Hand-over after a visit to a robot integrator who loads machine tools. One robot serves a row of machines, and its arm is too short to reach them all. They need a floor track: one straight, covered axis that carries the robot, delivered without motor and robot.

- Sixty a year. Works cost aim: 15,000 euros each.
- Load on the carriage: 1,100 kg. Travel: 1,500 mm between mechanical stops. Speed: 1.0 m/s, reached within 1.5 s. Lost motion on reversing: 0.4 mm at most.
- The stops must take the loaded carriage at 0.25 m/s and be fit for use afterwards.
- Floor space, including everything that moves: 3.3 x 2.1 m. Robot's mounting face at most 420 mm above the floor. Mass at most 1,200 kg.
- Chips, grinding dust and coolant mist fall on it. Guides and drive must be covered from above at every position.
- Fitters of 90 kg will stand on whatever runs along the side.
- One greasing point, reached without removing anything.
- Concrete floor, up to 4 mm high or low, with M20 anchors.

Given interfaces:
- Motor: 180 mm frame, pilot 114.3, four M12 on a 200 circle, shaft 35, 3 kW at 3,000 rpm, with brake and encoder; rotor 0.0057 kg m².
- Robot base plate: twelve M16 in four columns 300 apart and three rows 330 and 225 apart; two 20 mm hollow dowels at opposite corners.
- Five robot and motor cables, 8 to 20 mm across, never bent tighter than 7.5 diameters.
- Cabinet: 24 V DC, M12 connector. The controller slows and stops the axis on position signals.

We are a steel fabrication and machining shop. We have no foundry and cut no gears. Our milling tables are too short for a whole track, so time on a large machine is hired by the day.

---

**What has to be moved and stopped**

The load is 1,100 kg. I estimate 240 kg for the carriage and what rides on it, so 1,340 kg moves. The motor's rotor counts too. With 20 mm of travel per motor turn, 0.0057 kg m² acts like 0.0057 / 0.00318² = 560 kg, and with the gears I reckon on 2,000 kg. Reaching 1.0 m/s in 1.5 s takes 2,000 x 0.67 = 1.3 kN. I size the drive for 1.8 kN, which leaves something for covers and friction.

**Three rails under a thin deck**

Two rails would be the simple layout. They would stand about 1,175 apart, and 10.8 kN in the middle of a 19 mm plate 950 long would sag it 3.2 mm. A middle rail cuts the longest span to 600 and the sag to about 0.4 mm. Two rails would need a deck about 37 thick for the same stiffness, some 175 kg more to accelerate. I take three.

Each rail is a size 35 profile rail with three ball blocks at a pitch of 400. Nine blocks share 10.8 kN, 1.2 kN each on average, against a rating of 49.5 kN. The surplus is for the robot's tipping moment, which I have not been given.

For the bed, a cast frame needs a pattern and a foundry. A single plate 2.75 x 1.3 m and 50 thick weighs 1,400 kg, over the limit by itself. I weld three 150 x 150 x 8 square tubes together with 100 x 100 x 10 cross members. Only the outer beams have feet, so the middle one hangs on the cross members. If the whole 13.2 kN of load and carriage stood on one pair, they would see 6,600 x 643 / 89,900 = 47 MPa beside the middle beam, against a yield of 235; 643 is the distance from there to the feet's bolts.

The rails need straight seats, and a welded bed is not straight. I weld 20 mm bars on the beams, stress-relieve the bed, then mill the seats to 16 with a shoulder for each rail. All are milled in one clamping, on one hired day. The height adds up to 130 under the beams, 150 beam, 16 seat, 55 block and 19 deck: 370.

**Drive**

A ball screw of 20 lead would have to turn at 3,000 rpm. A 40 mm screw with 2 m free whirls near 1,600. So I use a rack and pinion: module 3, 30 teeth, helical, 300 mm per turn. With a 15:1 planetary gearbox, 3,000 rpm gives 200 rpm at the pinion and 1.0 m/s. The 1.8 kN on a radius of 47.7 is 86 N m, or 5.7 N m at the motor before losses; it has 9.5.

Braking is harder: 5.4 kN, 258 N m at the pinion, 17 N m at the motor for a moment. The gearbox is rated at 340 N m. The pinion's teeth hang 84 below its flange, and pull and separating force together make 5.8 kN. Taken about the middle of the output bearings, that equals 7.6 kN at the shaft's middle, plus 1.1 kN from the helix's thrust. I order tapered roller bearings for 9.4 kN radial and 4.7 kN axial.

The rack is bought hardened and ground. The cost aim decides its length: 1,750, only where the pinion runs, not the full 2,750. The gearbox sits on a plate with slots, and screws in a block on the deck push it into mesh or draw it back. The pinion is 101.5 across and the deck's hole 120, so the drive comes down 8 clear of mesh and then slides in.

**Covers, and the length they cost**

Telescopic steel covers would have to pack into about 150 and open to 1,650. That is some fifteen short sheets at each end of each row. Pleated bellows close to 140 and open to 1,700. The bed follows: 1,500 travel + 950 deck + 2 x 152 = 2,754.

Each rail row gets its own bellows, which leaves room for the stops in the two bays between. The drive row's is 310 wide, since it also covers the rack and the switches' cams. Its inner side rides on a stainless guide strip level with the rail. Stainless skirts close the bays at the deck's ends.

**Slowing down before the stops**

A stop for full speed would have to take 0.5 x 2,000 x 1² = 1,000 J. I slow the carriage first. Three normally closed inductive switches ride under the deck, so a broken wire also slows or stops the axis. At 530 from the middle a long cam calls for 0.25 m/s; at 730 a limit switch calls for rest. With 2,000 kg and 20 ms of delay these need 194 and 17 mm, and have 200 and 20.

Behind them stand four C45 posts with polyurethane buffers, two at each end. At 0.25 m/s the load and carriage alone bring 42 J, but with rotor and gears it is 63 J. Two pads of 25 J would fall 13 J short, so I order harder ones of the same size, for 32 J at half their length. At 7.0 kN each, a post's foot sees 7,000 x 110 / (19 x 30² / 6) = 270 MPa at its first screw hole, against a yield of about 305.

**Cables on the side**

The 20 mm cables need a bend of 7.5 x 20 = 150. An R150 chain gives that only on its middle line: a cable drawn 9 mm to the inside of the bend gets 141 / 20 = 7 diameters. I take R175, where the same cable gets 166 / 20 = 8.3.

The chain lies in a tray beside the bed, and its moving end hangs under an aluminium arm on a post 200 high. The pins are 356 apart in height and R175 needs 350, so post and arm must be stiff. I reckon with 72 N of chain and cables, 325 out from the post. The arm bends 72 x 325³ / (3 x 69,000 x 5,000) = 2.4 mm, and the post's lean adds 72 x 325² x 200 / (69,000 x 16,875) = 1.3. Together they droop 3.7 mm.

The tray will be stepped on. Its brackets are 50 x 20 steel, folded to an inner radius of 40. With 0.9 kN on the outer edge, one sees 900 x 403 / 3,333 = 109 MPa, about 117 with tray and chain. The tray's front end stands 282 past the first bracket, and the next is 850 further on. A fitter there loads the first with 900 x 1,132 / 850 = 1.2 kN, or 155 MPa with tray and chain. At the rear end, 139 past the last bracket and 879 past the one before, it is 1.07 kN and 137 MPa. The fold's curve adds a sixth on its inner face, so the worst bracket sees about 180, against a yield of 225. At 15 thick it would see 277 even without the curve, against 235, and stay bent.

**Making it at sixty a year**

No press tool or mould pays. Tubes and bars are sawn; plates, skirts, tray and brackets are laser-cut and folded where needed. The deck is S235, ground on both faces from 20 plate and chrome-plated. The gearbox plate is ground too. Spacer and end washer are turned, and the stop posts are plasma-cut and milled. Rails, rack, pinion, gearbox, bellows, chain, switches and grease parts are bought.

**Putting it together, and service**

The floor plates are anchored, and the bed is levelled on two M20 jack bolts per foot and drawn down by an M16 screw. Rails go against their shoulders. The rack is set and screwed down, then its two dowel holes are reamed through rack and seat together.

The deck is piped and wired on the bench, lowered, and pushed across until six pins bear on the drive row's blocks. That row is tightened first; the others find their own places. Drive, skirts, stops, bellows, tray and chain follow.

One nipple, reached through the side skirt, feeds a divider with ten lines: nine blocks and a felt pinion that greases the rack. Switch leads plug into a junction box behind a skirt held by two screws. The box's own cable ends at a socket in the side skirt. A trunk cable plugs in there and runs through the chain to an M12 socket under the tray. The block beside the drive has one screw under the chain post's foot and two under the gearbox plate, so both come off before that block does.

**Check against the brief**

- Load 1,100 kg: its weight is met in bed, blocks and drive by the sums above. The robot's tipping moment must be asked of the buyer and still be checked on blocks, bed, deck, feet and anchors.
- Travel: met, 1,500 between buffers; 1,460 between limit switches.
- Speed 1.0 m/s: met at 3,000 rpm. Within 1.5 s: 1.3 kN needed, 1.8 provided; to be tested with the motor.
- Lost motion: 0.07 from 5 arcmin in the gearbox plus 0.2 in the mesh is 0.27 mm, and play at the pinion's key can add 0.1. That is 0.37 of the 0.4 without the pinion's runout, too close to call; to be tested, and the mesh set closer if it fails.
- Stops at 0.25 m/s: not shown. Two pads take 2 x 32 = 64 J against 63, but that rests on a reckoned mass, and a drive still pushing would add 1.8 kN x 9 mm = 16 J. A post's foot sees 270 MPa, or 282 with the direct push, against 305. Longer buffers and wider posts are needed before release.
- Floor space: met, about 2.98 x 1.84 m of 3.3 x 2.1 with the chain's bend at its far end.
- Mounting face: met, 370, or 374 on the worst floor, against 420.
- Mass: estimated at 1,050 kg against 1,200; to be weighed.
- Covered from above: met. Windows over the grease inlets would let chips through, so the deck has none; the lines are pushed into the blocks' fittings while it still hangs above them. Each hole that goes right through it holds a screw, the robot's included, or lies under the gearbox plate.
- Standing on the side: met in the brackets only. With a fitter on the outer corner of the tray's front end, the worst place, the nearest bracket sees about 180 MPa against 225. The tray itself sees 900 x 282 / 1,550 = 164 MPa against 235 if its full width helps, and more under a corner load. That must be worked out, or a bracket added there. The chain's supplier must say whether its bars bear a foot.
- Greasing: met, one nipple.
- Floor: met, 5 mm either way, with one washer less when a foot goes up. Each floor plate has two 22 mm holes for the M20 anchors.
- Motor, base plate and cabinet connections: met as given.
- Cables: met. A 20 mm cable gets 8.3 diameters even on the inside of the bend. One thicker than 22 needs a tighter-bending type or must be split.
- Cost: not costed; the parts list must be priced against the 15,000 euros. Stock tube, the short rack, laser-cut sheet and catalogue guides serve it.

The braking room is thin at 194 of 200. The buyer must confirm the 20 ms and the motor's 17 N m; if either is worse, the slow cams must start earlier. The gearbox's bearing ratings must be held against the supplier's sheet.

design.py (build123d, millimetres) builds the pieces and their assembly, and ends with product, the parts list, where each made piece names the folder of its shop programs. Its other words: bodies: what moves as one, the first standing still; joins: how the copies of a body hold; joints: a tree, each at 0 in the pose drawn; stops: copies that meet at the end of a range; couples: gears, screws, belts and cables; cables: drawn only; order: each copy with the way it comes from, and how far; show: about six seconds of the product at work; slings: cloth or cord fast to two bodies; carries: the load of its use; yearly: how many are made in a year; spec: the ratings, loads, sizes and flows of such a product; tools: tool points with their payload; unit: two parts of one bought reducer or screw. Part 1 of 3:

FILE: design.py
"""Robot floor track: a bellows-covered seventh axis on three rails, with rack and pinion, 1500 stroke.

x runs across the track, y along it, z up. It is sold without motor and robot.
"""
import math

from build123d import *


# ---------------------------------------------------------------- Standard sizes
PITCH = {3: 0.5, 4: 0.7, 5: 0.8, 6: 1.0, 8: 1.25, 10: 1.5, 12: 1.75, 16: 2.0, 20: 2.5}  # ISO coarse threads
TAP_DRILL = {3: 2.5, 4: 3.3, 5: 4.2, 6: 5.0, 8: 6.8, 10: 8.5, 12: 10.2, 16: 14.0, 20: 17.5}
CLEAR = {3: 3.4, 4: 4.5, 5: 5.5, 6: 6.6, 8: 9.0, 10: 11.0, 16: 17.5, 20: 22.0}  # ISO 273, medium
CAP_HEAD = {4: (7, 3), 5: (8.5, 4), 6: (10, 5), 8: (13, 6), 10: (16, 8), 16: (24, 14)}  # ISO 4762: head, key
LOCK_NUT_H = 7  # ISO 7040 M6, over its nylon ring
BUTTON_HEAD = {3: (5.7, 1.65, 2), 4: (7.6, 2.2, 2.5), 5: (9.5, 2.75, 3), 6: (10.5, 3.3, 4)}  # ISO 7380: head, height, key
HEXAGON = {6: (10, 4, 5.2), 8: (13, 5.3, 6.8), 20: (30, 12.5, 18)}  # ISO 4017 and 4032: flats, head, nut
WASHER = {4: (4.3, 9, 0.8), 8: (8.4, 16, 1.6), 10: (10.5, 20, 2), 16: (17, 30, 3), 20: (21, 37, 3)}  # ISO 7089: bore, outside, thickness
SPRING_WASHER = {10: (3.5, 18.1, 2.2), 20: (6, 33.6, 4)}  # DIN 127 B: width of the section, outside, thickness
COUNTERBORE = {8: (14, 9)}  # diameter, depth
TAP_RUNOUT = 3  # pitches of drilled hole under a blind thread
LEAD_IN = 1

# ---------------------------------------------------------------- Welded bed
BED_L = 2754
BED_END = BED_L / 2
BEAM, BEAM_X, BEAM_Z = 150, 575, 130  # square tube; outer rows; underside
BEAM_WALL, BEAM_R = 8, 16
BEAM_MID, BEAM_TOP = BEAM_Z + BEAM / 2, BEAM_Z + BEAM
BED_SIDE = BEAM_X + BEAM / 2
CAP_T, CAP_GAP = 8, 0.2
CAP = BEAM - 2 * (BEAM_WALL + CAP_GAP)
CAP_R = BEAM_R - BEAM_WALL
CAP_HOLES = [(0, -50), (0, 50)]  # M6
BAY_W, BAY_X = BEAM_X - BEAM, BEAM_X / 2
CROSS = 100  # square tube
CROSS_WALL, CROSS_R = 10, 16
VENT = 8  # lets the air out of each tube during welding
FLOOR_T, FLOOR_R = 4, 4
FLOOR_Z = BEAM_Z + CROSS
FLOOR_TOP = FLOOR_Z + FLOOR_T
FLOOR_FORM = [(s * (BED_END - FLOOR_T / 2), z) for s, z in ((-1, -CROSS), (-1, FLOOR_T / 2), (1, FLOOR_T / 2), (1, -CROSS))]
END_CROSS_Y = BED_END - FLOOR_T - CROSS / 2

# ---------------------------------------------------------------- Levelling feet
FOOT_W, FOOT_L, FOOT_T = 265, 200, 20
FOOT_OUT, FOOT_DROP, FOOT_END = 775, 60, 1220  # outer edge; top below the beam; middle of the end feet
FOOT_YS = [FOOT_END * k / 3 for k in (-3, -1, 1, 3)]
FOOT_X, FOOT_TOP = FOOT_OUT - FOOT_W / 2, BEAM_Z - FOOT_DROP
GUSSET_H, GUSSET_TIP = 82, 3
WEB_L = FOOT_L - 2 * FOOT_T
JACK_X, JACK_Y, JACK_L = 718, 50, 90  # M20
JACK_HOLES, CENTRE_HOLE = [(JACK_X - FOOT_X, y) for y in (-JACK_Y, JACK_Y)], (JACK_X - FOOT_X, 0)
FLOOR_PLATE_L, FLOOR_PLATE_W, FLOOR_PLATE_T, FLOOR_PLATE_CORNER = 310, 100, 20, 10
ANCHOR_Y = 130  # holes for M20 floor anchors
CENTRE_SCREW, CENTRE_SCREW_L = 16, 70
CENTRE_WASHERS = 2  # a foot may go 5 down with these, or 5 up with one less
CENTRE_WASHER_ZS = [FOOT_TOP + k * WASHER[CENTRE_SCREW][2] for k in range(CENTRE_WASHERS + 1)]

# ---------------------------------------------------------------- Guides: size 35 profile rail, high narrow block (ISO 12090)
RAIL_XS = (-600, 0, BEAM_X)
RAIL_L, RAIL_W, RAIL_H, RAIL_WAIST, RAIL_PITCH, RAIL_SINK = 2720, 34, 29, 25, 80, 12
RAIL_HOLES = [RAIL_PITCH * (k + 0.5) - RAIL_L / 2 for k in range(RAIL_L // RAIL_PITCH)]
RAIL_LEAD_IN = 0.8
BLOCK_W, BLOCK_H, BLOCK_GAP, BLOCK_L, BLOCK_STEEL, BLOCK_TAP, BLOCK_INLET = 70, 55, 7.5, 112.4, 80, 12, 42
BLOCK_PATTERN, BLOCK_PITCH = 50, 400
BLOCK_YS = (-BLOCK_PITCH, 0, BLOCK_PITCH)
BLOCK_HOLES = [(a * BLOCK_PATTERN / 2, b * BLOCK_PATTERN / 2) for a in (-1, 1) for b in (-1, 1)]
SEAT_BAR, SEAT_H = 20, 16  # flat bar; milled down to a shoulder
SEAT_W, SEAT_SHOULDER = 45, 10
SEAT_L = 2400  # one bar under the whole run of the blocks; the rail's free ends carry only the bellows
SEAT_HOLES = [y for y in RAIL_HOLES if abs(y) < SEAT_L / 2]
RAIL_Z = BEAM_TOP + SEAT_H
RAIL_TOP = RAIL_Z + RAIL_H

# ---------------------------------------------------------------- Carriage; places on it count from the deck's middle
DECK_W, DECK_L, DECK_T = 2 * BED_SIDE, 950, 19  # ground from 20 plate
DECK_EDGE = 0.5
DECK_Y = -72
DECK_Z = RAIL_Z + BLOCK_H
DECK_TOP = DECK_Z + DECK_T
STROKE = 1500
LOAD_HOLES = [(x, y) for x in (-450, -150, 150, 450) for y in (-395, -65, 160)]  # M16, for the robot's base plate
LOCATING_HOLES, LOCATING_D, LOCATING_DEEP = [LOAD_HOLES[0], LOAD_HOLES[-1]], 20, 5  # H7, for the base plate's two hollow dowels
DECK_BLOCK_HOLES = [(x + a, y + b) for x in RAIL_XS for y in BLOCK_YS for a, b in BLOCK_HOLES]
DATUM_PIN, DATUM_PIN_L, DATUM_PIN_OUT, DATUM_DEEP, DATUM_SPAN = 8, 20, 10, 12, 66  # two dowels bear on each block of the drive row
DATUM_BORE, DATUM_POINT = 7.98, 2.4  # bored in one line, then reamed for a press fit; the drill's point
DATUM_PINS = [(RAIL_XS[0] + (BLOCK_W + DATUM_PIN) / 2, y + s * DATUM_SPAN / 2) for y in BLOCK_YS for s in (-1, 1)]
EDGE_DROP, EDGE_TAP = 10, 10  # screws in the deck's edges: below its top; depth of thread
EDGE_Z = DECK_TOP - EDGE_DROP
UNDER_TAP = 12  # depth of thread in the underside

# ---------------------------------------------------------------- Rack and pinion
MODULE, TEETH, PRESSURE, BACKLASH, ROOT_R = 3, 30, 20, 0.1, 1.1
TOOTH_PITCH = 10  # along the rack: 300 to a turn
HELIX = math.degrees(math.acos(math.pi * MODULE / TOOTH_PITCH))
PINION_R = TEETH * TOOTH_PITCH / (2 * math.pi)
PINION_X, PINION_Y = -467, 390
PINION_FACE, PINION_L, PINION_HUB, HUB_R = 31, 62, 62, 2
RACK_L, RACK, RACK_LINE, RACK_Y = 1750, 29, 26, PINION_Y  # square section; pitch line from its back; middle
RACK_HOLE_PITCH, RACK_HOLE_IN, DOWEL, DOWEL_L = 125, 10, 8, 40
RACK_HOLES = [RACK_HOLE_PITCH * (k + 0.5) - RACK_L / 2 for k in range(RACK_L // RACK_HOLE_PITCH)]
RACK_DOWELS = [s * (RACK_L / 2 - 30) for s in (-1, 1)]
RACK_X = PINION_X - PINION_R - RACK_LINE  # its back
RACK_SEAT_W, RACK_SHOULDER = 25, 6
PINION_Z = RAIL_Z + (RACK - PINION_FACE) / 2
MESH_IN = 8  # deck and drive come down this far clear of the rack, and are then pushed into mesh
SHAFT, SHAFT_L, SHAFT_SHOULDER, SHAFT_TAP = 40, 97, 18, 36  # from the gearbox flange; M16 in its end
KEY_W, KEY_H, KEY_L, KEY_R, KEY_SUNK, KEY_HUB, KEY_FROM_END = 12, 8, 50, 0.5, 5, 3.3, 5  # DIN 6885 A
SPACER_D, SPACER_BORE = 50, 40.2
END_WASHER_D, END_WASHER_T = 52, 12  # it bridges the pinion's bore; its screw is tightened to 100 N m

# ---------------------------------------------------------------- Gearbox, size 142, and its mounting
STAGE_RATIOS = (3, 5)
FLANGE, FLANGE_T, FLANGE_CORNER, FLANGE_PCD, PILOT, PILOT_L = 142, 15, 6, 165, 130, 15
FLANGE_HOLES = [(a * FLANGE_PCD / 8 ** 0.5, b * FLANGE_PCD / 8 ** 0.5) for a in (-1, 1) for b in (-1, 1)]
NECK_D, NECK_TOP, BODY_D, BODY_SEAM, BODY_TOP = 134, 56, 142, 74, 130
ADAPTER_D, ADAPTER_CONE, ADAPTER_SQUARE, ADAPTER_TOP = 138, 154, 170, 212
MOTOR_FLANGE, MOTOR_CORNER, MOTOR_PILOT, MOTOR_PCD, MOTOR_SHAFT = 180, 10, 114.3, 200, 35  # 180 frame servo motor, M12
MOTOR_HOLES = [(a * MOTOR_PCD / 8 ** 0.5, b * MOTOR_PCD / 8 ** 0.5) for a in (-1, 1) for b in (-1, 1)]
CLAMP_Z, CLAMP_Y, MOTOR_TAP = 190, 26, 24
RING_GEAR, JOURNAL, INPUT_JOURNAL = 112, 50, 45
OUTPUT_BEARING, OUTPUT_BEARING_ZS = (JOURNAL, 90, 21.75), (-2, 28)  # tapered rollers 30210 (ISO 355), back to back
OUTPUT_CONE, OUTPUT_CUP = (68, 20), (78, 17)  # the cone's rib and width; the cup's bore and width
OUTPUT_COLLAR, OUTPUT_COLLAR_T = 60, 3  # behind each cone
INPUT_BEARING, INPUT_BEARING_Z = (INPUT_JOURNAL, 75, 16), 134
OUTPUT_SEAL, OUTPUT_SEAL_Z, SEAL_GRIP = (JOURNAL, 72, 8), -14, 0.4
STAGE_ZS, STAGE_FACES = (102, 61), (18, 24)
PLATE_L, PLATE_W, PLATE_T, PLATE_EDGE, PLATE_CORNER = 250, 170, 24, 1, 3  # ground from 25 plate
PLATE_SLOTS = [(a * 105, b * 68) for a in (-1, 1) for b in (-1, 1)]  # M10
PLATE_TRAVEL, DRAW_TAP = 8, 14
PLATE_TOP = DECK_TOP + PLATE_T
PINION_HOLE = 120
SPACER_L = PLATE_TOP - SHAFT_SHOULDER - PINION_Z - PINION_L
ADJUSTER_L, ADJUSTER_W, ADJUSTER_H, ADJUSTER_GAP, ADJUSTER_BOLT = 80, 20, 25, 30, 60
ADJUSTER_X = PINION_X + PLATE_L / 2 + ADJUSTER_GAP + ADJUSTER_W / 2
PUSH_YS, ADJUSTER_HOLD_YS = (-30, 30), (-15, 15)  # M8; M6

# ---------------------------------------------------------------- End stops
STOP, STOP_H, STOP_X, STOP_R, STOP_EDGE = 30, 145, 190, 7, 1
BUFFER_D, BUFFER_L, BUFFER_Z = 25, 18, 125
BUFFER_FLOOR = 4  # the screw's head stays sunk when the buffer is squeezed to half its length
SKIRT_T = 2
STOP_FACE = STROKE / 2 + DECK_L / 2 + SKIRT_T + BUFFER_L
STOP_L = BED_END - STOP_FACE
STOP_SCREWS = (-28, 28)  # M10, from the end cross member's middle
STOP_TAP = 14  # M6

# ---------------------------------------------------------------- Covers
NARROW, WIDE = BEAM, 310
WIDE_X = WIDE / 2 - BED_SIDE
END_PLATE_T, END_PLATE_R = 4, 5
END_PLATE_H = DECK_TOP - BEAM_Z
NARROW_HOLES, WIDE_HOLES = (-65, 65), (-145, 0, 145)  # M4 at the deck, M3 at the end plates
BELLOWS_H, BELLOWS_CREST, FRAME_T, CLOTH, STIFFENER_T = 78, 68, 2, 1.5, 1
FRAME_DROP = 6  # the screws in the deck stand above the crests, where a driver reaches them
NARROW_FOLDS, NARROW_PLEAT, WIDE_FOLDS, WIDE_PLEAT = 27, 30, 34, 25
BELLOWS_PLAY = 3  # beside the welded seats and the guide
FRAME_CLEAR = {NARROW: 3, WIDE: 6}  # the steel frames pass this far over the rails, the rack and the guide
RACK_CLEAR = 6  # the wide stiffeners are cut back round the rack
BELLOWS_Z = DECK_TOP - BELLOWS_H
NUT_STRIP_W, NUT_STRIP_T = 10, 3
FRONT_GAP, REAR_GAP = BED_END + DECK_Y - DECK_L / 2, BED_END - DECK_Y - DECK_L / 2
NUT_STRIP_Y = BED_END - FRAME_T - NUT_STRIP_T
ROW_SCREWS = [x + h for x, holes in ((WIDE_X, WIDE_HOLES), (0, NARROW_HOLES), (BEAM_X, NARROW_HOLES)) for h in holes]
GUIDE_L, GUIDE_T, GUIDE_R, GUIDE_X, GUIDE_FOOT = 2700, 2, 5, -388, 26
GUIDE_LIP = 16
GUIDE_H = RAIL_TOP - FLOOR_TOP
GUIDE_FORM = [(GUIDE_FOOT, GUIDE_T / 2), (0, GUIDE_T / 2), (0, GUIDE_H - GUIDE_T / 2), (-GUIDE_LIP, GUIDE_H - GUIDE_T / 2)]
GUIDE_HOLES = [(16, END_CROSS_Y * k / 2) for k in range(-2, 3)]  # M4
GUIDE_TRAVEL = 3  # its screws stand in slots along the track
SKIRT_H, SKIRT_R = 130, 6
LONG_SKIRT_W, LONG_SKIRT_X, LONG_SKIRT_HOLES = 384, 271, (-150, 150)  # M5
SHORT_SKIRT_W, SHORT_SKIRT_X, SHORT_SKIRT_HOLES = 258, -208, (-100, 100)
SKIRT_SCREWS = [x + h for x, holes in ((SHORT_SKIRT_X, SHORT_SKIRT_HOLES), (LONG_SKIRT_X, LONG_SKIRT_HOLES)) for h in holes]
SIDE_SKIRT_H, SIDE_SKIRT_R, SIDE_SKIRT_HOLES = 70, 2, (-455, 0, 455)  # M4
FLAG_W, FLAG_H, FLAG_X, FLAG_DROPS, FLAG_R = 16, 112, 479, (5, 14), 2  # M4
VANE_X, VANE_TIP = 2, 122  # edge-on, for the buyer's fork sensors: 14 wide, 22 high, slot 5 x 9
VANE_L, VANE_FOLD, VANE_RELIEF = 40, 16, 3  # under the deck
FORK_PITCH, FORK_YS = 7, (-293, 435, 1203)  # M3
FORK_HOLES = [(FLAG_X + VANE_X + s * FORK_PITCH / 2, y) for y in FORK_YS for s in (-1, 1)]

# ---------------------------------------------------------------- Cable chain
POST_X, POST_Y, POST_W, POST_T, POST_H = -630, 350, 60, 15, 200
POST_FOOT_L, POST_FOOT_H, POST_FOOT_HOLES, POST_TOP_HOLES, POST_TAP = 100, 15, (-41, 41), (-18, 18), 18  # M6
ARM_T, ARM_Z = 10, DECK_TOP + POST_H
CHAIN_X, CHAIN_Z, CHAIN_W, CHAIN_H, LINK, UPPER_LINKS, LOWER_LINKS = -955, 186, 200, 56, 62.5, 11, 37
CHAIN_R = 175  # on the pins; the bend takes the whole height from tray to arm, for the robot's and the servo motor's cables
LINK_TURN = 2 * math.degrees(math.asin(LINK / (2 * CHAIN_R)))  # from straight to a link's stop
BEND_JOINTS = math.ceil(180 / LINK_TURN)
BEND_TURNS = [k * LINK_TURN for k in range(1, BEND_JOINTS)]
BEND_TOP = CHAIN_Z + LINK * sum(math.sin(math.radians(turn)) for turn in BEND_TURNS)
CHAIN_SLOPE = math.degrees(math.asin((ARM_Z - CHAIN_H / 2 - BEND_TOP) / (UPPER_LINKS * LINK)))  # the upper run falls from the arm to the bend
CHEEK, LINK_PIN, BAR_W, BAR_T, BAR_SUNK, CHAIN_END_T = 12, 14, 20, 5, 4, 6
CHAIN_END_HOLES = (-60, 60)  # M6
COMB_TEETH, COMB_PITCH, COMB_L, COMB_W, COMB_HEAD, COMB_T = 9, 18, 18, 8, 13, 3  # the buyer's cables are tied to it at both ends
ARM_L = POST_X + POST_T / 2 - CHAIN_X + CHAIN_W / 2
CHAIN_TURNS = [0] * LOWER_LINKS + BEND_TURNS + [180 - CHAIN_SLOPE] * UPPER_LINKS
CHAIN_PINS = [[LINK * sum(part(math.radians(turn)) for turn in CHAIN_TURNS[:k]) for part in (math.cos, math.sin)] for k in range(len(CHAIN_TURNS) + 1)]
CHAIN_Y = round(DECK_Y + POST_Y + POST_W / 2 - CHAIN_PINS[-1][0], 1)  # first pin
CHAIN_FIX_Y = CHAIN_Y + LINK / 2
TRAY_L, TRAY_W, TRAY_H, TRAY_T, TRAY_R = 2850, 216, 30, 3, 4
TRAY_Y, TRAY_Z = CHAIN_Y - POST_W + TRAY_L / 2, CHAIN_Z - CHAIN_H / 2 - TRAY_T
TRAY_FORM = [(s * (TRAY_W - TRAY_T) / 2, z) for s, z in ((-1, TRAY_H), (-1, TRAY_T / 2), (1, TRAY_T / 2), (1, TRAY_H))]
BRACKET_YS = (-1080, -230, 610, 1350)  # clear of the feet
BRACKET_W, BRACKET_T, BRACKET_R, BRACKET_H = 50, 20, 40, 127
BRACKET_L = -BED_SIDE - CHAIN_X + TRAY_W / 2
BRACKET_Z = TRAY_Z - BRACKET_T
BRACKET_FORM = [(-BRACKET_L, BRACKET_T / 2), (-BRACKET_T / 2, BRACKET_T / 2), (-BRACKET_T / 2, BRACKET_H)]
BRACKET_SCREW_ZS, TRAY_SCREW_XS = (75, 111), (-40, 40)  # M8; M5

# ---------------------------------------------------------------- Switches and wiring
SLOW_RUN, STOP_RUN = 200, 20
LIMIT = STROKE / 2 - STOP_RUN  # where the deck's middle stands when a limit switch opens
SLOW = LIMIT - SLOW_RUN  # and when the zero switch opens on a slow-down cam; the front cam's edge is also the zero mark
SWITCH_X, SWITCH_Y = -454, -458  # nuts and leads face the deck's front edge, behind the wide bellows' frame
SWITCH_PITCH, SWITCH_D, SWITCH_L, SWITCH_GAP = 30, 12, 50, 3  # inductive, range 6, sure to 4.9; the nuts set the gap
SWITCH_HOLE, SWITCH_NUT = 12.5, (18, 6)  # ISO 4035 M12 x 1
LANES = (-SWITCH_PITCH, 0, SWITCH_PITCH)  # front limit, zero, rear limit
TRIGGER_L, TRIGGER_W, TRIGGER_H, TRIGGER_T, TRIGGER_R = 40, 20, 25, 3, 3
TRIGGER_FOOT, TRIGGER_SCREW, TRIGGER_TRAVEL = 42, 26, 16  # M4 in slots, which set the trip point
CAM_L = SLOW_RUN + TRIGGER_L  # cams and triggers hold their switches open until the buffers are squeezed
TRIGGERS = [(SWITCH_X + s * SWITCH_PITCH, SWITCH_Y + s * (LIMIT + TRIGGER_L / 2)) for s in (-1, 1)]
CAMS = [(SWITCH_X, SWITCH_Y + s * (SLOW + CAM_L / 2)) for s in (-1, 1)]
TRIGGER_TAPS = [(x, y + s * (length / 2 + TRIGGER_SCREW)) for places, length in ((TRIGGERS, TRIGGER_L), (CAMS, CAM_L)) for x, y in places for s in (-1, 1)]
SWITCH_Z = FLOOR_TOP + TRIGGER_H + SWITCH_GAP
HOLDER_W, HOLDER_T, HOLDER_R, HOLDER_H, HOLDER_WEB, HOLDER_FOOT, HOLDER_TOP = 82, 3, 3, 68, 22, 38, 30
HOLDER_Z = DECK_Z - HOLDER_H
HOLDER_FORM = [(HOLDER_WEB - HOLDER_FOOT, HOLDER_T / 2), (HOLDER_WEB, HOLDER_T / 2), (HOLDER_WEB, HOLDER_H - HOLDER_T / 2), (HOLDER_WEB + HOLDER_TOP, HOLDER_H - HOLDER_T / 2)]
HOLDER_HOLES = [(-30, 42), (30, 42)]  # M5
BOX_X, BOX_Y = -285, -385  # its plugs face the front short skirt, which two screws take off
BOX_W, BOX_L, BOX_H, BOX_HOLES, BOX_ENTRY, PORT_DEEP = 84, 36, 24, (-15, 15), 8, 9
PORT_Z, PLUG_D, PLUG_L = DECK_Z - BOX_H / 2, 14.5, 38
LEAD_D, CABLE_D, CABLE_Y, CABLE_X = 4, 6, 255, CHAIN_X + 30
CLIP_W, CLIP_T, CLIP_REACH = 10, 1.2, 10
POST_CLIP_Z, ARM_CLIP_X = 80, -760
DECK_CLIPS = [(BOX_X, y, 0) for y in (-310, -100, 130)] + [(x, CABLE_Y, 90) for x in (-430, -590)]  # x, y, turn
GRIP_W, GRIP_L, GRIP_H, GRIP_HOLES = 30, 16, 26, (-10, 10)  # clamps the trunk cable at each end of the chain; M4
EARTH_Y = -900  # on a bare spot of the drive beam
SOCKET_HOLE, SOCKET_FLANGE, SOCKET_BACK, SOCKET_Y = 16.2, 4, 15, CHAIN_Y + 2 * LINK  # M12 A panel socket, M16 x 1.5
GRIP_Y = SOCKET_Y + 2 * LINK

# ---------------------------------------------------------------- Lubrication with fluid grease NLGI 00
FELT_TEETH, FELT_FACE, FELT_AXLE, FELT_HEXAGON, FELT_STUD, FELT_COLLAR = 18, 30, 12, 17, 10, (20, 3)  # runs in the rack; M8
FELT_DUCT, FELT_OUTLET = 3, 2
FELT_R = FELT_TEETH * TOOTH_PITCH / (2 * math.pi)
FELT_X, FELT_Y, FELT_Z = RACK_X + RACK_LINE + FELT_R, PINION_Y - 90, RAIL_Z + (RACK - FELT_FACE) / 2
DIVIDER_L, DIVIDER_W, DIVIDER_H, DIVIDER_Y, DIVIDER_PITCH, DIVIDER_HOLES = 208, 22, 20, -205, 18, (-95, 95)
DIVIDER_X, LINE_Z, LINE_D, LINE_BEND = 2 + DIVIDER_W / 2 - BED_SIDE, DECK_Z - DIVIDER_H / 2, 4, 30
OUTLETS = 10  # nine blocks and the felt pinion
OUTLET_YS = [DIVIDER_PITCH * (k - (OUTLETS - 1) / 2) for k in range(OUTLETS)]
FITTING_L, FITTING_THREAD, NIPPLE_HOLE = 16, 5, 20
BYPASS_XS = [x + s * 55 for x, s in zip(RAIL_XS, (1, -1, -1))]  # lanes past the middle blocks
CLAMP_W, CLAMP_H, CLAMP_REACH, CLAMP_RIM = 12, 16, 12, 8  # the screw stands that far beside the outer line; M5
LINE_CLAMPS = (  # x, y, turn; each holds three lines across the deck
    [(x, DIVIDER_Y + OUTLET_YS[k], turn) for x in (-430, -170) for k, turn in ((2, 0), (5, 180))]
    + [(x, DIVIDER_Y + OUTLET_YS[3], 0) for x in (60, 260, 460)]
)
LINE_CLIP_YS = (-70, 170)  # each holds one line along the deck
LINE_CLIPS = [(x, y, turn) for x, turn in zip([FELT_X, *BYPASS_XS], (90, 90, -90, -90)) for y in LINE_CLIP_YS]


def beside(places, dx, dy):
    """Where the point (dx, dy) of a piece lies at each place (x, y, turn)."""
    return [tuple(round(c, 3) for c in (Location((x, y, 0), (0, 0, turn)) * Location((dx, dy, 0))).position)[:2] for x, y, turn in places]


LINE_CLAMP_TAPS = beside(LINE_CLAMPS, 0, -DIVIDER_PITCH - CLAMP_REACH) + beside(LINE_CLIPS, 0, -CLAMP_REACH)

# Threads in the deck, by size
DECK_TAPS = {
    16: LOAD_HOLES,
    10: [(PINION_X + x, PINION_Y + y) for x, y in PLATE_SLOTS],
    6: [(ADJUSTER_X, PINION_Y + y) for y in ADJUSTER_HOLD_YS] + [(POST_X, POST_Y + y) for y in POST_FOOT_HOLES],
}
DECK_UNDER_TAPS = {
    8: [(FELT_X, FELT_Y)],
    5: [(SWITCH_X + x, SWITCH_Y + y) for x, y in HOLDER_HOLES] + [(BOX_X + x, BOX_Y) for x in BOX_HOLES]
    + [(DIVIDER_X, DIVIDER_Y + y) for y in DIVIDER_HOLES] + LINE_CLAMP_TAPS,
    4: beside(DECK_CLIPS, -CLIP_REACH, 0),
}
DECK_EDGE_TAPS = (  # size, mouth, outward
    [(d, (x, s * DECK_L / 2, DECK_T - drop), (0, s, 0)) for d, xs, drop in ((4, ROW_SCREWS, FRAME_DROP), (5, SKIRT_SCREWS, EDGE_DROP)) for s in (-1, 1) for x in xs]
    + [(4, (s * DECK_W / 2, y, DECK_T - EDGE_DROP), (s, 0, 0)) for s in (-1, 1) for y in SIDE_SKIRT_HOLES]
    + [(4, (FLAG_X, DECK_L / 2, DECK_T - drop), (0, 1, 0)) for drop in FLAG_DROPS]
)

# Holes in the bay floors, in the bed's x and y
STOP_HOLES = [(STOP_X, s * END_CROSS_Y + y) for s in (-1, 1) for y in STOP_SCREWS]
DRIVE_FLOOR_TAPS = [(GUIDE_X + x, y) for x, y in GUIDE_HOLES] + TRIGGER_TAPS
END_CROSS_TAPS = [(STOP_X - BAY_X, y) for y in STOP_SCREWS]
END_CROSS_VENT = -GUIDE_X - GUIDE_HOLES[0][0] - BAY_X  # clears the guide's screw
BRACKET_SCREWS = [(y, BRACKET_Z + z - BEAM_MID) for y in BRACKET_YS for z in BRACKET_SCREW_ZS]
BEAM_TAPS = BRACKET_SCREWS + [(EARTH_Y, 0)]

ON = (Align.CENTER, Align.CENTER, Align.MIN)
UNDER = (Align.CENTER, Align.CENTER, Align.MAX)
UP, DOWN, FRONT, REAR, RIGHT, LEFT = (0, 0, 0), (180, 0, 0), (90, 0, 0), (-90, 0, 0), (0, 90, 0), (0, -90, 0)  # where z points
ALONG, SIDE = (0, 0, 90), (90, 90, 0)  # x along the track: lying, standing


# ================================================================ Shared features
def blind_thread(size, depth):
    """A blind tapped hole at each current place."""
    Cylinder(size / 2, depth, align=UNDER, mode=Mode.SUBTRACT)
    Cylinder(TAP_DRILL[size] / 2, depth + TAP_RUNOUT * PITCH[size], align=UNDER, mode=Mode.SUBTRACT)


def through(diameter, depth):
    """A hole of that depth down from each current place."""
    Cylinder(diameter / 2, depth, align=UNDER, mode=Mode.SUBTRACT)


def square_tube(size, wall, radius):
    with BuildSketch() as section:
        RectangleRounded(size, size, radius)
        RectangleRounded(size - 2 * wall, size - 2 * wall, radius - wall, mode=Mode.SUBTRACT)
    return section.sketch


def folded(form, thickness, radius):
    """The section of a bent sheet, in x and z, from its middle line."""
    with BuildSketch(Plane.XZ) as section:
        with BuildLine():
            FilletPolyline(*form, radius=radius + thickness / 2)
        trace(line_width=thickness)
    return section.sketch


def hanging_plate(width, height, radius, holes):
    """A sheet that hangs below y = 0, with holes (x, y, diameter)."""
    with BuildSketch() as blank:
        RectangleRounded(width, height, radius, align=(Align.CENTER, Align.MAX))
        for x, y, diameter in holes:
            with Locations((x, y)):
                Circle(diameter / 2, mode=Mode.SUBTRACT)
    return blank.sketch


# ================================================================ Bed
def make_beam():
    with BuildPart() as beam:
        extrude(Plane.XZ * square_tube(BEAM, BEAM_WALL, BEAM_R), amount=BED_END, both=True)
    return beam.part


def make_drive_beam():
    with BuildPart() as beam:
        add(make_beam())
        with Locations(*[Location((-BEAM / 2, y, z), LEFT) for y, z in BEAM_TAPS]):  # M8 for the tray brackets and the earth screw
            through(8, BEAM_WALL)
    return beam.part


def make_beam_cap():
    with BuildPart() as cap:
        with BuildSketch():
            RectangleRounded(CAP, CAP, CAP_R)
            Circle(VENT / 2, mode=Mode.SUBTRACT)
        extrude(amount=CAP_T)
        with Locations(*CAP_HOLES):
            Hole(6 / 2)
    return cap.part


def make_cross_member():
    with BuildPart() as member:
        extrude(Plane.YZ * square_tube(CROSS, CROSS_WALL, CROSS_R), amount=BAY_W / 2, both=True)
        with Locations(Location((0, 0, -CROSS / 2), DOWN)):
            through(VENT, CROSS_WALL)
    return member.part


def make_end_cross_member():
    with BuildPart() as member:
        extrude(Plane.YZ * square_tube(CROSS, CROSS_WALL, CROSS_R), amount=BAY_W / 2, both=True)
        with Locations(*[(x, y, CROSS / 2) for x, y in END_CROSS_TAPS]):  # M10 for the stop post
            through(10, CROSS_WALL)
        with Locations((END_CROSS_VENT, 0, CROSS / 2)):
            through(VENT, CROSS_WALL)
    return member.part


def on_floor(points, side):
    """Places on the bed, as they lie on the floor of the bay at that side."""
    return [(y, side * BAY_X - x, FLOOR_T) for x, y in points]


def make_bay_floor():
    with BuildPart() as floor:
        extrude(folded(FLOOR_FORM, FLOOR_T, FLOOR_R), amount=BAY_W / 2, both=True)
        with Locations(*on_floor(STOP_HOLES, 1)):
            through(CLEAR[10], FLOOR_T)
        with Locations(*on_floor(FORK_HOLES, 1)):
            through(3, FLOOR_T)
    return floor.part


def make_drive_bay_floor():
    with BuildPart() as floor:
        extrude(folded(FLOOR_FORM, FLOOR_T, FLOOR_R), amount=BAY_W / 2, both=True)
        with Locations(*on_floor([(-x, y) for x, y in STOP_HOLES], -1)):
            through(CLEAR[10], FLOOR_T)
        with Locations(*on_floor(DRIVE_FLOOR_TAPS, -1)):
            through(4, FLOOR_T)
    return floor.part


def seat_section(width, shoulder):
    """A flat bar milled down to a shoulder, whose face is y = 0."""
    with BuildSketch(Plane.YZ) as section:
        Polygon((-shoulder, 0), (width - shoulder, 0), (width - shoulder, SEAT_H), (0, SEAT_H), (0, SEAT_BAR), (-shoulder, SEAT_BAR), align=None)
    return section.sketch


def make_rail_seat():
    with BuildPart() as seat:
        extrude(seat_section(SEAT_W, SEAT_SHOULDER), amount=SEAT_L / 2, both=True)
        with Locations(*[(x, RAIL_W / 2, SEAT_H) for x in SEAT_HOLES]):
            through(8, SEAT_H)
    return seat.part


def make_rack_seat():
    with BuildPart() as seat:
        extrude(seat_section(RACK_SEAT_W, RACK_SHOULDER), amount=RACK_L / 2, both=True)
        with Locations(*[(x, RACK_HOLE_IN, SEAT_H) for x in RACK_HOLES]):
            through(8, SEAT_H)
        with Locations(*[(x, RACK_HOLE_IN, SEAT_H) for x in RACK_DOWELS]):  # H7
            through(DOWEL, SEAT_H)
    return seat.part


def make_foot_plate():
    with BuildPart() as plate:
        with BuildSketch():
            Rectangle(FOOT_W, FOOT_L)
        extrude(amount=FOOT_T)
        with Locations(*JACK_HOLES):
            Hole(20 / 2)
        with Locations(CENTRE_HOLE):
            Hole(CLEAR[CENTRE_SCREW] / 2)
    return plate.part


def make_gusset():
    side = FOOT_W - (FOOT_OUT - BED_SIDE)
    with BuildPart() as gusset:
        with BuildSketch() as outline:
            Polygon((0, 0), (FOOT_W, 0), (FOOT_W, GUSSET_TIP), (side + GUSSET_TIP, GUSSET_H), (side, GUSSET_H), (side, FOOT_DROP), (0, FOOT_DROP), align=None)
            fillet(outline.vertices().sort_by_distance((side, FOOT_DROP, 0))[0], BEAM_R)  # cradles the beam's corner
        extrude(amount=FOOT_T)
    return gusset.part


def make_foot_web():
    with BuildPart() as web:
        with BuildSketch(Plane.XZ):
            Rectangle(FOOT_T, FOOT_DROP)
        extrude(amount=WEB_L / 2, both=True)
    return web.part


def make_floor_plate():
    with BuildPart() as plate:
        with BuildSketch() as outline:
            Rectangle(FLOOR_PLATE_L, FLOOR_PLATE_W)
            chamfer(outline.vertices(), FLOOR_PLATE_CORNER)
        extrude(amount=FLOOR_PLATE_T)
        with Locations((-ANCHOR_Y, 0), (ANCHOR_Y, 0)):
            Hole(CLEAR[20] / 2)
        chamfer(plate.faces().sort_by(Axis.Z)[-1].edges(), LEAD_IN)
        Hole(CENTRE_SCREW / 2)
    return plate.part


# ================================================================ Guides
def rail_section(play):
    w, n, h = RAIL_W / 2 + play, RAIL_WAIST / 2 + play, RAIL_H
    with BuildSketch(Plane.XZ) as section:
        Polygon((0, 0), (w, 0), (w, 13), (n, 17), (n, 19.5), (w, 23), (w, h - 1.5 + play), (w - 1.5, h + play), (0, h + play), align=None)
        mirror(about=Plane.YZ)
    return section.sketch


def make_rail():
    with BuildPart() as rail:
        extrude(rail_section(0), amount=RAIL_L / 2, both=True)
        chamfer(rail.edges().filter_by(Plane.XZ), RAIL_LEAD_IN)
        with Locations(*[(0, y, RAIL_H) for y in RAIL_HOLES]):
            CounterBoreHole(CLEAR[8] / 2, COUNTERBORE[8][0] / 2, RAIL_SINK, depth=RAIL_H)
    return rail.part


def make_guide_block():
    with BuildPart() as block:
        with Locations((0, 0, BLOCK_GAP)):
            Box(BLOCK_W, BLOCK_STEEL, BLOCK_H - BLOCK_GAP, align=ON)
            chamfer(block.edges().filter_by(Axis.Y).group_by(Axis.Z)[-1], 1)
            Box(BLOCK_W - 2, BLOCK_L - 6, BLOCK_H - BLOCK_GAP - 2, align=ON)  # ball returns
            Box(BLOCK_W - 4, BLOCK_L, BLOCK_H - BLOCK_GAP - 4, align=ON)  # wipers
        extrude(rail_section(0.05), amount=BLOCK_L, both=True, mode=Mode.SUBTRACT)
        with Locations(*[(x, y, BLOCK_H) for x, y in BLOCK_HOLES]):
            through(8, BLOCK_TAP)
        with Locations(Location((0, -BLOCK_L / 2, BLOCK_INLET), FRONT)):  # grease inlet, M6
            through(6, FITTING_THREAD + 2)
    return block.part


# ================================================================ Drive
def rack_gap():
    """The gap between two teeth, about the pitch line."""
    slope = math.tan(math.radians(PRESSURE)) / math.cos(math.radians(HELIX))
    corners = [(side * ((TOOTH_PITCH / 2 + BACKLASH) / 2 + rise * slope), rise) for side, rise in ((-1, -1.25 * MODULE), (1, -1.25 * MODULE), (1, MODULE), (-1, MODULE))]
    with BuildSketch() as gap:
        Polygon(*corners, align=None)
        fillet(gap.vertices().group_by(Axis.Y)[0], ROOT_R)
    return gap.sketch


def make_rack():
    lean = -math.tan(math.radians(HELIX))  # right-handed
    with BuildPart() as rack:
        with BuildSketch():
            with Locations((-lean * RACK / 2, 0)):
                Rectangle(RACK_L, RACK, align=(Align.CENTER, Align.MIN))
            gap = rack_gap()
            with Locations((-lean * RACK / 2, RACK_LINE)), GridLocations(TOOTH_PITCH, 0, RACK_L // TOOTH_PITCH + 1, 1):
                add(gap, mode=Mode.SUBTRACT)
        extrude(amount=RACK * math.hypot(1, lean), dir=(lean, 0, 1), clean=False)  # its ends follow the teeth, so that lengths butt
        with Locations(*[(x, RACK_HOLE_IN, RACK) for x in RACK_HOLES]):
            CounterBoreHole(CLEAR[8] / 2, COUNTERBORE[8][0] / 2, COUNTERBORE[8][1], depth=RACK)
        with Locations(*[(x, RACK_HOLE_IN, RACK) for x in RACK_DOWELS]):  # H7
            through(DOWEL, RACK)
    return rack.part


def pinion_section(teeth):
    """The involute teeth, seen along the axis; one lies on +x."""
    pressure = math.atan(math.tan(math.radians(PRESSURE)) / math.cos(math.radians(HELIX)))
    pitch = teeth * TOOTH_PITCH / (2 * math.pi)
    base, root, tip = pitch * math.cos(pressure), pitch - 1.25 * MODULE, pitch + MODULE

    def flank(radius, middle, side):
        roll = math.acos(min(base / radius, 1))
        half = (TOOTH_PITCH / 2 - BACKLASH) / (2 * pitch) + math.tan(pressure) - pressure - math.tan(roll) + roll
        return radius * math.cos(middle + side * half), radius * math.sin(middle + side * half)

    radii = [root + (tip - root) * k / 5 for k in range(6)]
    with BuildSketch() as section:
        with BuildLine():
            for k in range(teeth):
                this, following = 2 * math.pi * k / teeth, 2 * math.pi * (k + 1) / teeth
                Spline(*[flank(r, this, -1) for r in radii])
                RadiusArc(flank(tip, this, -1), flank(tip, this, 1), -tip)
                Spline(*[flank(r, this, 1) for r in reversed(radii)])
                RadiusArc(flank(root, this, 1), flank(root, following, -1), -root)
        make_face()
        fillet(section.vertices().filter_by(lambda v: math.hypot(v.X, v.Y) < root + 0.01), ROOT_R)
    return section.face()


def helical_wheel(teeth, face):
    twist = -360 * face * math.tan(math.radians(HELIX)) / (teeth * TOOTH_PITCH)  # left-handed
    return Solid.extrude_linear_with_rotation(pinion_section(teeth).rotate(Axis.Z, -twist / 2), (0, 0, 0), (0, 0, face), twist)


def make_pinion():
    with BuildPart() as pinion:
        add(helical_wheel(TEETH, PINION_FACE))
        with BuildSketch(Plane.XY.offset(PINION_FACE)):
            Circle(PINION_HUB / 2)
        extrude(amount=PINION_L - PINION_FACE)
        fillet(pinion.edges().filter_by(GeomType.CIRCLE).filter_by(lambda e: e.is_closed).sort_by(Axis.Z)[0], HUB_R)
        Hole(SHAFT / 2)  # H7
        ends = pinion.edges().filter_by(GeomType.CIRCLE).filter_by(lambda e: e.is_closed).group_by(Axis.Z)
        chamfer(ends[0] + ends[-1], LEAD_IN)
        with BuildSketch():
            RectangleRounded(SHAFT / 2 + KEY_HUB, KEY_W, KEY_R, align=(Align.MIN, Align.CENTER))
        extrude(amount=PINION_L, mode=Mode.SUBTRACT)
    return pinion.part


def make_spacer():
    with BuildPart() as spacer:
        with BuildSketch():
            Circle(SPACER_D / 2)
            Circle(SPACER_BORE / 2, mode=Mode.SUBTRACT)
        extrude(amount=SPACER_L)
        chamfer(spacer.edges().filter_by(GeomType.CIRCLE), LEAD_IN / 2)
    return spacer.part


def make_end_washer():
    with BuildPart() as washer:
        Cylinder(END_WASHER_D / 2, END_WASHER_T, align=ON)
        chamfer(washer.edges().sort_by(Axis.Z)[-1], LEAD_IN)
        Hole(CLEAR[16] / 2)
    return washer.part


def make_key():
    with BuildPart() as key:
        with BuildSketch():
            SlotOverall(KEY_L, KEY_W - 0.02)
        extrude(amount=KEY_H)
        chamfer(key.edges().filter_by(Plane.XY), KEY_R)
    return key.part


def make_gearbox_plate():
    with BuildPart() as plate:
        Box(PLATE_L, PLATE_W, PLATE_T, align=ON)
        chamfer(plate.edges().filter_by(Axis.Z), PLATE_CORNER)
        Hole(PILOT / 2)  # H7, for the size 142 gearbox's pilot
        chamfer(plate.faces().sort_by(Axis.Z)[-1].edges(), PLATE_EDGE)
        with BuildSketch():
            with Locations(*PLATE_SLOTS):
                SlotCenterToCenter(PLATE_TRAVEL, CLEAR[10])
        extrude(amount=PLATE_T, mode=Mode.SUBTRACT)
        with Locations(*FLANGE_HOLES):
            Hole(10 / 2)
        with Locations(Location((PLATE_L / 2, 0, PLATE_T / 2), RIGHT)):
            blind_thread(8, DRAW_TAP)
    return plate.part


def make_adjuster():
    with BuildPart() as block:
        Box(ADJUSTER_W, ADJUSTER_L, ADJUSTER_H, align=ON)
        with Locations(*[(0, y) for y in ADJUSTER_HOLD_YS]):
            Hole(CLEAR[6] / 2)
        with Locations(*[Location((ADJUSTER_W / 2, y, PLATE_T / 2), RIGHT) for y in PUSH_YS]):
            through(8, ADJUSTER_W)
        with Locations(Location((ADJUSTER_W / 2, 0, PLATE_T / 2), RIGHT)):
            through(CLEAR[8], ADJUSTER_W)
    return block.part


# The gearbox is one bought unit; its parts are built about the middle of its flange's face.
def make_gearbox_housing():
    seal, bearing, (low, high) = OUTPUT_SEAL[1] / 2, OUTPUT_BEARING[1] / 2, OUTPUT_BEARING_ZS
    pilot, neck, body, ring = PILOT / 2 - 0.02, NECK_D / 2, BODY_D / 2, RING_GEAR / 2
    with BuildPart() as housing:
        with BuildSketch() as flange:
            Rectangle(FLANGE, FLANGE)
            chamfer(flange.vertices(), FLANGE_CORNER)
            Circle(ring, mode=Mode.SUBTRACT)
            with Locations(*FLANGE_HOLES):
                Circle(CLEAR[10] / 2, mode=Mode.SUBTRACT)
        extrude(amount=FLANGE_T)
        with BuildSketch(Plane.XZ):
            Polygon((seal, -PILOT_L), (pilot - LEAD_IN, -PILOT_L), (pilot, LEAD_IN - PILOT_L), (pilot, 0), (neck, 0), (neck, NECK_TOP - 2), (body, NECK_TOP),
                    (body, BODY_SEAM - 1), (body - 1, BODY_SEAM), (body, BODY_SEAM + 1), (body, BODY_TOP - 1), (body - 1, BODY_TOP), (ring, BODY_TOP),
                    (ring, high + OUTPUT_BEARING[2]), (bearing, high + OUTPUT_BEARING[2]), (bearing, high), (bearing - 4, high),
                    (bearing - 4, low + OUTPUT_BEARING[2]), (bearing, low + OUTPUT_BEARING[2]), (bearing, low), (seal, low), align=None)
        revolve(axis=Axis.Z)
    return housing.part

def make_gearbox_adapter():
    rim, pocket, rib_w, rib_l = 4, 24, 8, 12
    with BuildPart() as adapter:
        with BuildSketch(Plane.XZ):
            Polygon((0, BODY_TOP), (ADAPTER_D / 2, BODY_TOP), (ADAPTER_D / 2, ADAPTER_CONE), (MOTOR_FLANGE * 0.7, ADAPTER_SQUARE + 2), (MOTOR_FLANGE * 0.7, ADAPTER_TOP), (0, ADAPTER_TOP), align=None)
        revolve(axis=Axis.Z)
        with BuildSketch() as square:
            Rectangle(MOTOR_FLANGE, MOTOR_FLANGE)
            chamfer(square.vertices(), MOTOR_CORNER)
        extrude(amount=ADAPTER_TOP, mode=Mode.INTERSECT)
        with BuildSketch(Plane.XY.offset(ADAPTER_TOP)):  # eight pockets between the ribs
            Rectangle(MOTOR_FLANGE - 2 * rim, MOTOR_FLANGE - 2 * rim)
            Circle(MOTOR_PILOT / 2 + rim, mode=Mode.SUBTRACT)
            with PolarLocations(0, 4, angular_range=180):
                Rectangle(2 * MOTOR_FLANGE, 2 * rim, mode=Mode.SUBTRACT)
            with PolarLocations(MOTOR_PCD / 2 + 10, 4, start_angle=45):
                RectangleRounded(46, 44, 18, mode=Mode.SUBTRACT)
            Rectangle(rib_w + 2 * rim, MOTOR_FLANGE, mode=Mode.SUBTRACT)  # two ribs are double, with a slot between
            with PolarLocations((MOTOR_FLANGE + MOTOR_PILOT) / 4, 2, start_angle=90):
                SlotCenterToCenter(rib_l, rib_w)
        extrude(amount=-pocket, mode=Mode.SUBTRACT)
        with Locations((0, 0, ADAPTER_TOP)):
            through(MOTOR_PILOT, ADAPTER_TOP - ADAPTER_CONE - 6)
            through(INPUT_BEARING[1], ADAPTER_TOP - INPUT_BEARING_Z)
            through(INPUT_BEARING[1] - 8, ADAPTER_TOP)
            with Locations(*MOTOR_HOLES):
                through(12, MOTOR_TAP)
        with Locations(Location((MOTOR_FLANGE / 2, CLAMP_Y, CLAMP_Z - 8), RIGHT)):  # lets the key in to the clamping hub
            through(11, MOTOR_FLANGE / 2)
    return adapter.part


def sun_size(stage):
    return RING_GEAR / (STAGE_RATIOS[stage] - 1)


def planet_carrier(stage):
    """A carrier with three planets, as their pitch circles"""
    sun, z, face = sun_size(stage), STAGE_ZS[stage], STAGE_FACES[stage]
    with BuildPart() as carrier:
        with Locations((0, 0, z - 1)):
            Cylinder(RING_GEAR / 2 - 3, 8, align=UNDER)
            with PolarLocations((RING_GEAR + sun) / 4, 3):
                Cylinder(6, face + 3, align=ON)
        with Locations((0, 0, z)), PolarLocations((RING_GEAR + sun) / 4, 3):
            Cylinder((RING_GEAR - sun) / 4 - 0.3, face, align=ON)
    return carrier.part


OUTPUT_CONE_BACKS = [Location((0, 0, OUTPUT_BEARING_ZS[0])), Location((0, 0, OUTPUT_BEARING_ZS[1] + OUTPUT_BEARING[2]), DOWN)]


def make_gearbox_output():
    with BuildPart() as shaft:
        with Locations((0, 0, -SHAFT_L)):
            Cylinder(SHAFT / 2 - 0.01, SHAFT_L, align=ON)
        chamfer(shaft.edges().sort_by(Axis.Z)[0], LEAD_IN)
        with Locations((0, 0, -SHAFT_SHOULDER)):
            Cylinder(JOURNAL / 2 - 0.02, SHAFT_SHOULDER + STAGE_ZS[1] - 2, align=ON)
        add(planet_carrier(1))
        with Locations(*OUTPUT_CONE_BACKS):  # the carrier's hub and a shimmed retaining ring preload the cones; the ring is one with the shaft
            Cylinder(OUTPUT_COLLAR / 2, OUTPUT_COLLAR_T, align=UNDER)
        with BuildSketch(Plane.YZ.offset(SHAFT / 2 - KEY_SUNK)):
            with Locations((0, KEY_FROM_END + KEY_L / 2 - SHAFT_L)):
                SlotOverall(KEY_L + 0.1, KEY_W, rotation=90)
        extrude(amount=KEY_H, mode=Mode.SUBTRACT)
        with Locations(Location((0, 0, -SHAFT_L), DOWN)):
            blind_thread(16, SHAFT_TAP)
    return shaft.part


def make_gearbox_carrier():
    with BuildPart() as carrier:
        add(planet_carrier(0))
        with Locations((0, 0, STAGE_ZS[1] - 0.8)):
            Cylinder(sun_size(1) / 2, STAGE_ZS[0] - STAGE_ZS[1] - 2, align=ON)
    return carrier.part


def make_gearbox_input():
    collar, collar_l = 70, 24
    with BuildPart() as hub:
        with Locations((0, 0, STAGE_ZS[0] - 0.8)):
            Cylinder(sun_size(0) / 2, STAGE_FACES[0] + 2, align=ON)
            Cylinder(INPUT_JOURNAL / 2 - 0.02, CLAMP_Z - STAGE_ZS[0], align=ON)
        with Locations((0, 0, CLAMP_Z + 4)):
            Cylinder(collar / 2, collar_l, align=UNDER)
            through(MOTOR_SHAFT, CLAMP_Z + 4 - BODY_TOP)
            Box(2, collar / 2, collar_l, align=(Align.CENTER, Align.MIN, Align.MAX), mode=Mode.SUBTRACT)  # clamping slit
        with Locations(Location((collar / 2, CLAMP_Y, CLAMP_Z - 8), RIGHT)):  # seat of the clamping screw
            through(13, 22)
    return hub.part


def race_ring(bore, outside, width):
    """A sealed bearing, as one ring."""
    wall = (outside - bore) / 2
    with BuildPart() as ring:
        with BuildSketch(Plane.XZ):
            with Locations(((bore + outside) / 4, width / 2)):
                Rectangle(wall, width)
                with GridLocations(0, width, 1, 2):
                    Rectangle(wall / 2, 2, mode=Mode.SUBTRACT)
        revolve(axis=Axis.Z)
    return ring.part


def make_output_bearing():
    """Cone, rollers and cup as one ring; the cone's back lies on z = 0."""
    (bore, outside, width), (rib, cone), (mouth, cup) = OUTPUT_BEARING, OUTPUT_CONE, OUTPUT_CUP
    with BuildPart() as ring:
        with BuildSketch(Plane.XZ):
            Polygon((bore / 2, 0), (rib / 2, 0), (rib / 2, width - cup), (outside / 2, width - cup),
                    (outside / 2, width), (mouth / 2, width), (mouth / 2, cone), (bore / 2, cone), align=None)
        revolve(axis=Axis.Z)
    return ring.part


def make_input_bearing():
    return race_ring(*INPUT_BEARING)


def make_output_seal():
    """DIN 3760 A; its sprung lip grips the shaft and faces the grease."""
    shaft, outside, width = OUTPUT_SEAL[0] / 2, OUTPUT_SEAL[1] / 2, OUTPUT_SEAL[2]
    with BuildPart() as seal:
        with BuildSketch(Plane.XZ):
            Polygon((shaft + 1.8, 0), (outside, 0), (outside, width), (outside - 3, width), (outside - 3, 2.2), (shaft + 2.6, 2.2),
                    (shaft + 2.6, width - 0.4), (shaft + 1.6, width - 0.4), (shaft - SEAL_GRIP, 5.8), (shaft + 1.6, 2.2), align=None)
        revolve(axis=Axis.Z)
    return seal.part


# ================================================================ Carriage
def make_deck():
    with BuildPart() as deck:
        with BuildSketch():
            Rectangle(DECK_W, DECK_L)
            with Locations((PINION_X, PINION_Y)):
                Circle(PINION_HOLE / 2, mode=Mode.SUBTRACT)
        extrude(amount=DECK_T)
        chamfer(deck.faces().sort_by(Axis.Z)[-1].outer_wire().edges(), DECK_EDGE)
        with Locations(*[(x, y, DECK_T) for x, y in DECK_BLOCK_HOLES]):
            CounterBoreHole(CLEAR[8] / 2, COUNTERBORE[8][0] / 2, COUNTERBORE[8][1], depth=DECK_T)
        for size, places in DECK_TAPS.items():
            with Locations(*[(x, y, DECK_T) for x, y in places]):
                through(size, DECK_T)
        with Locations(*[(x, y, DECK_T) for x, y in LOCATING_HOLES]):
            through(LOCATING_D, LOCATING_DEEP)
        with Locations(*[Location((x, y, 0), DOWN) for x, y in DATUM_PINS]):
            through(DATUM_BORE, DATUM_DEEP)
            with Locations((0, 0, -DATUM_DEEP)):
                Cone(0, DATUM_BORE / 2, DATUM_POINT, align=UNDER, mode=Mode.SUBTRACT)
        for size, places in DECK_UNDER_TAPS.items():
            with Locations(*[Location((x, y, 0), DOWN) for x, y in places]):
                blind_thread(size, UNDER_TAP)
        for size in (4, 5):
            with Locations(*[Plane(mouth, z_dir=outward) for d, mouth, outward in DECK_EDGE_TAPS if d == size]):
                blind_thread(size, EDGE_TAP)
    return deck.part


LONG_SKIRT_CUTS = [(x, -EDGE_DROP, CLEAR[5]) for x in LONG_SKIRT_HOLES]
SHORT_SKIRT_CUTS = [(x, -EDGE_DROP, CLEAR[5]) for x in SHORT_SKIRT_HOLES]
SIDE_SKIRT_CUTS = [(x, -EDGE_DROP, CLEAR[4]) for x in SIDE_SKIRT_HOLES]
SERVICE_SKIRT_CUTS = SIDE_SKIRT_CUTS + [(DIVIDER_Y, LINE_Z - DECK_TOP, NIPPLE_HOLE), (CABLE_Y, PORT_Z - DECK_TOP, SOCKET_HOLE)]
FLAG_CUTS = [(0, -drop, CLEAR[4]) for drop in FLAG_DROPS]


def make_long_skirt():
    with BuildPart() as skirt:
        extrude(hanging_plate(LONG_SKIRT_W, SKIRT_H, SKIRT_R, LONG_SKIRT_CUTS), amount=SKIRT_T)
    return skirt.part


def make_short_skirt():
    with BuildPart() as skirt:
        extrude(hanging_plate(SHORT_SKIRT_W, SKIRT_H, SKIRT_R, SHORT_SKIRT_CUTS), amount=SKIRT_T)
    return skirt.part


def make_side_skirt():
    with BuildPart() as skirt:
        extrude(hanging_plate(DECK_L, SIDE_SKIRT_H, SIDE_SKIRT_R, SIDE_SKIRT_CUTS), amount=SKIRT_T)
    return skirt.part


def make_service_skirt():
    with BuildPart() as skirt:
        extrude(hanging_plate(DECK_L, SIDE_SKIRT_H, SIDE_SKIRT_R, SERVICE_SKIRT_CUTS), amount=SKIRT_T)
    return skirt.part


VANE_TOP, VANE_START = VANE_FOLD - FLAG_H, VANE_X - SKIRT_T / 2 - FLAG_R  # where the fold begins


def flag_strip():
    """The flat part of the flag, cut back beside the fold."""
    with BuildSketch() as strip:
        add(hanging_plate(FLAG_W, FLAG_H, SIDE_SKIRT_R, FLAG_CUTS))
        with Locations((VANE_START, VANE_TOP)):
            Rectangle(FLAG_W, VANE_FOLD, align=(Align.MIN, Align.MAX), mode=Mode.SUBTRACT)
        with Locations((VANE_START - SKIRT_T / 2, VANE_TOP)):
            Rectangle(FLAG_W, VANE_RELIEF, align=Align.MIN, mode=Mode.SUBTRACT)
    return strip.sketch


def make_sensor_flag():
    form = [(VANE_START - SKIRT_T, SKIRT_T / 2), (VANE_X, SKIRT_T / 2), (VANE_X, VANE_L)]
    with BuildPart() as flag:
        extrude(flag_strip(), amount=SKIRT_T)
        extrude(folded(form, SKIRT_T, FLAG_R).moved(Location((0, VANE_TOP, 0))), amount=VANE_FOLD, dir=(0, -1, 0))
        with Locations((VANE_X, VANE_TOP, VANE_L)):
            Box(SKIRT_T, VANE_TIP + VANE_TOP, VANE_L - 2 * SKIRT_T - FLAG_R, align=(Align.CENTER, Align.MAX, Align.MAX))
    return flag.part


# ================================================================ Stops
STOP_OUTLINE = [(0, 0), (STOP_L, 0), (STOP_L, STOP), (STOP, STOP), (STOP, STOP_H), (0, STOP_H)]
STOP_FOOT_HOLES = [END_CROSS_Y + y - STOP_FACE for y in STOP_SCREWS]


def make_stop_post():
    with BuildPart() as post:
        with BuildSketch() as outline:
            Polygon(*STOP_OUTLINE, align=None)
            fillet(outline.vertices().sort_by_distance((STOP, STOP, 0))[0], STOP_R)
        extrude(amount=STOP / 2, both=True)
        chamfer(post.edges().filter_by(Plane.XY), STOP_EDGE)
        with Locations(*[Location((x, STOP, 0), REAR) for x in STOP_FOOT_HOLES]):
            through(CLEAR[10], STOP)
        with Locations(Location((0, BUFFER_Z, 0), LEFT)):
            blind_thread(6, STOP_TAP)
    return post.part


def make_buffer():
    with BuildPart() as buffer:
        Cylinder(BUFFER_D / 2, BUFFER_L, align=ON)
        fillet(buffer.edges().sort_by(Axis.Z)[-1], 3)
        with Locations((0, 0, BUFFER_L)):
            CounterBoreHole(CLEAR[6] / 2, 5.5, BUFFER_L - BUFFER_FLOOR)
    return buffer.part


# ================================================================ Bellows
def end_plate_holes(beam_x):
    return [(beam_x + x, BEAM_MID + y - DECK_TOP, CLEAR[6]) for x, y in CAP_HOLES]


def make_narrow_end_plate():
    with BuildPart() as plate:
        extrude(hanging_plate(NARROW, END_PLATE_H, END_PLATE_R, end_plate_holes(0)), amount=END_PLATE_T)
        with Locations(*[(x, -EDGE_DROP) for x in NARROW_HOLES]):
            Hole(CLEAR[3] / 2)
    return plate.part


def make_wide_end_plate():
    with BuildPart() as plate:
        extrude(hanging_plate(WIDE, END_PLATE_H, END_PLATE_R, end_plate_holes(-BEAM_X - WIDE_X)), amount=END_PLATE_T)
        with Locations(*[(x, -EDGE_DROP) for x in WIDE_HOLES]):
            Hole(CLEAR[3] / 2)
    return plate.part


def make_bellows_guide():
    with BuildPart() as guide:
        extrude(folded(GUIDE_FORM, GUIDE_T, GUIDE_R), amount=GUIDE_L / 2, both=True)
        with BuildSketch():
            with Locations(*GUIDE_HOLES):
                SlotCenterToCenter(GUIDE_TRAVEL, CLEAR[4], rotation=90)
        extrude(amount=GUIDE_T, mode=Mode.SUBTRACT)
    return guide.part


def arch(width, inset, corner):
    """The cloth's line over the row, at a crest or in a valley."""
    w, h = width / 2 - inset, BELLOWS_CREST - inset
    return [(w, 0), (w, h - corner), (w - corner, h), (corner - w, h), (-w, h - corner), (-w, 0)]
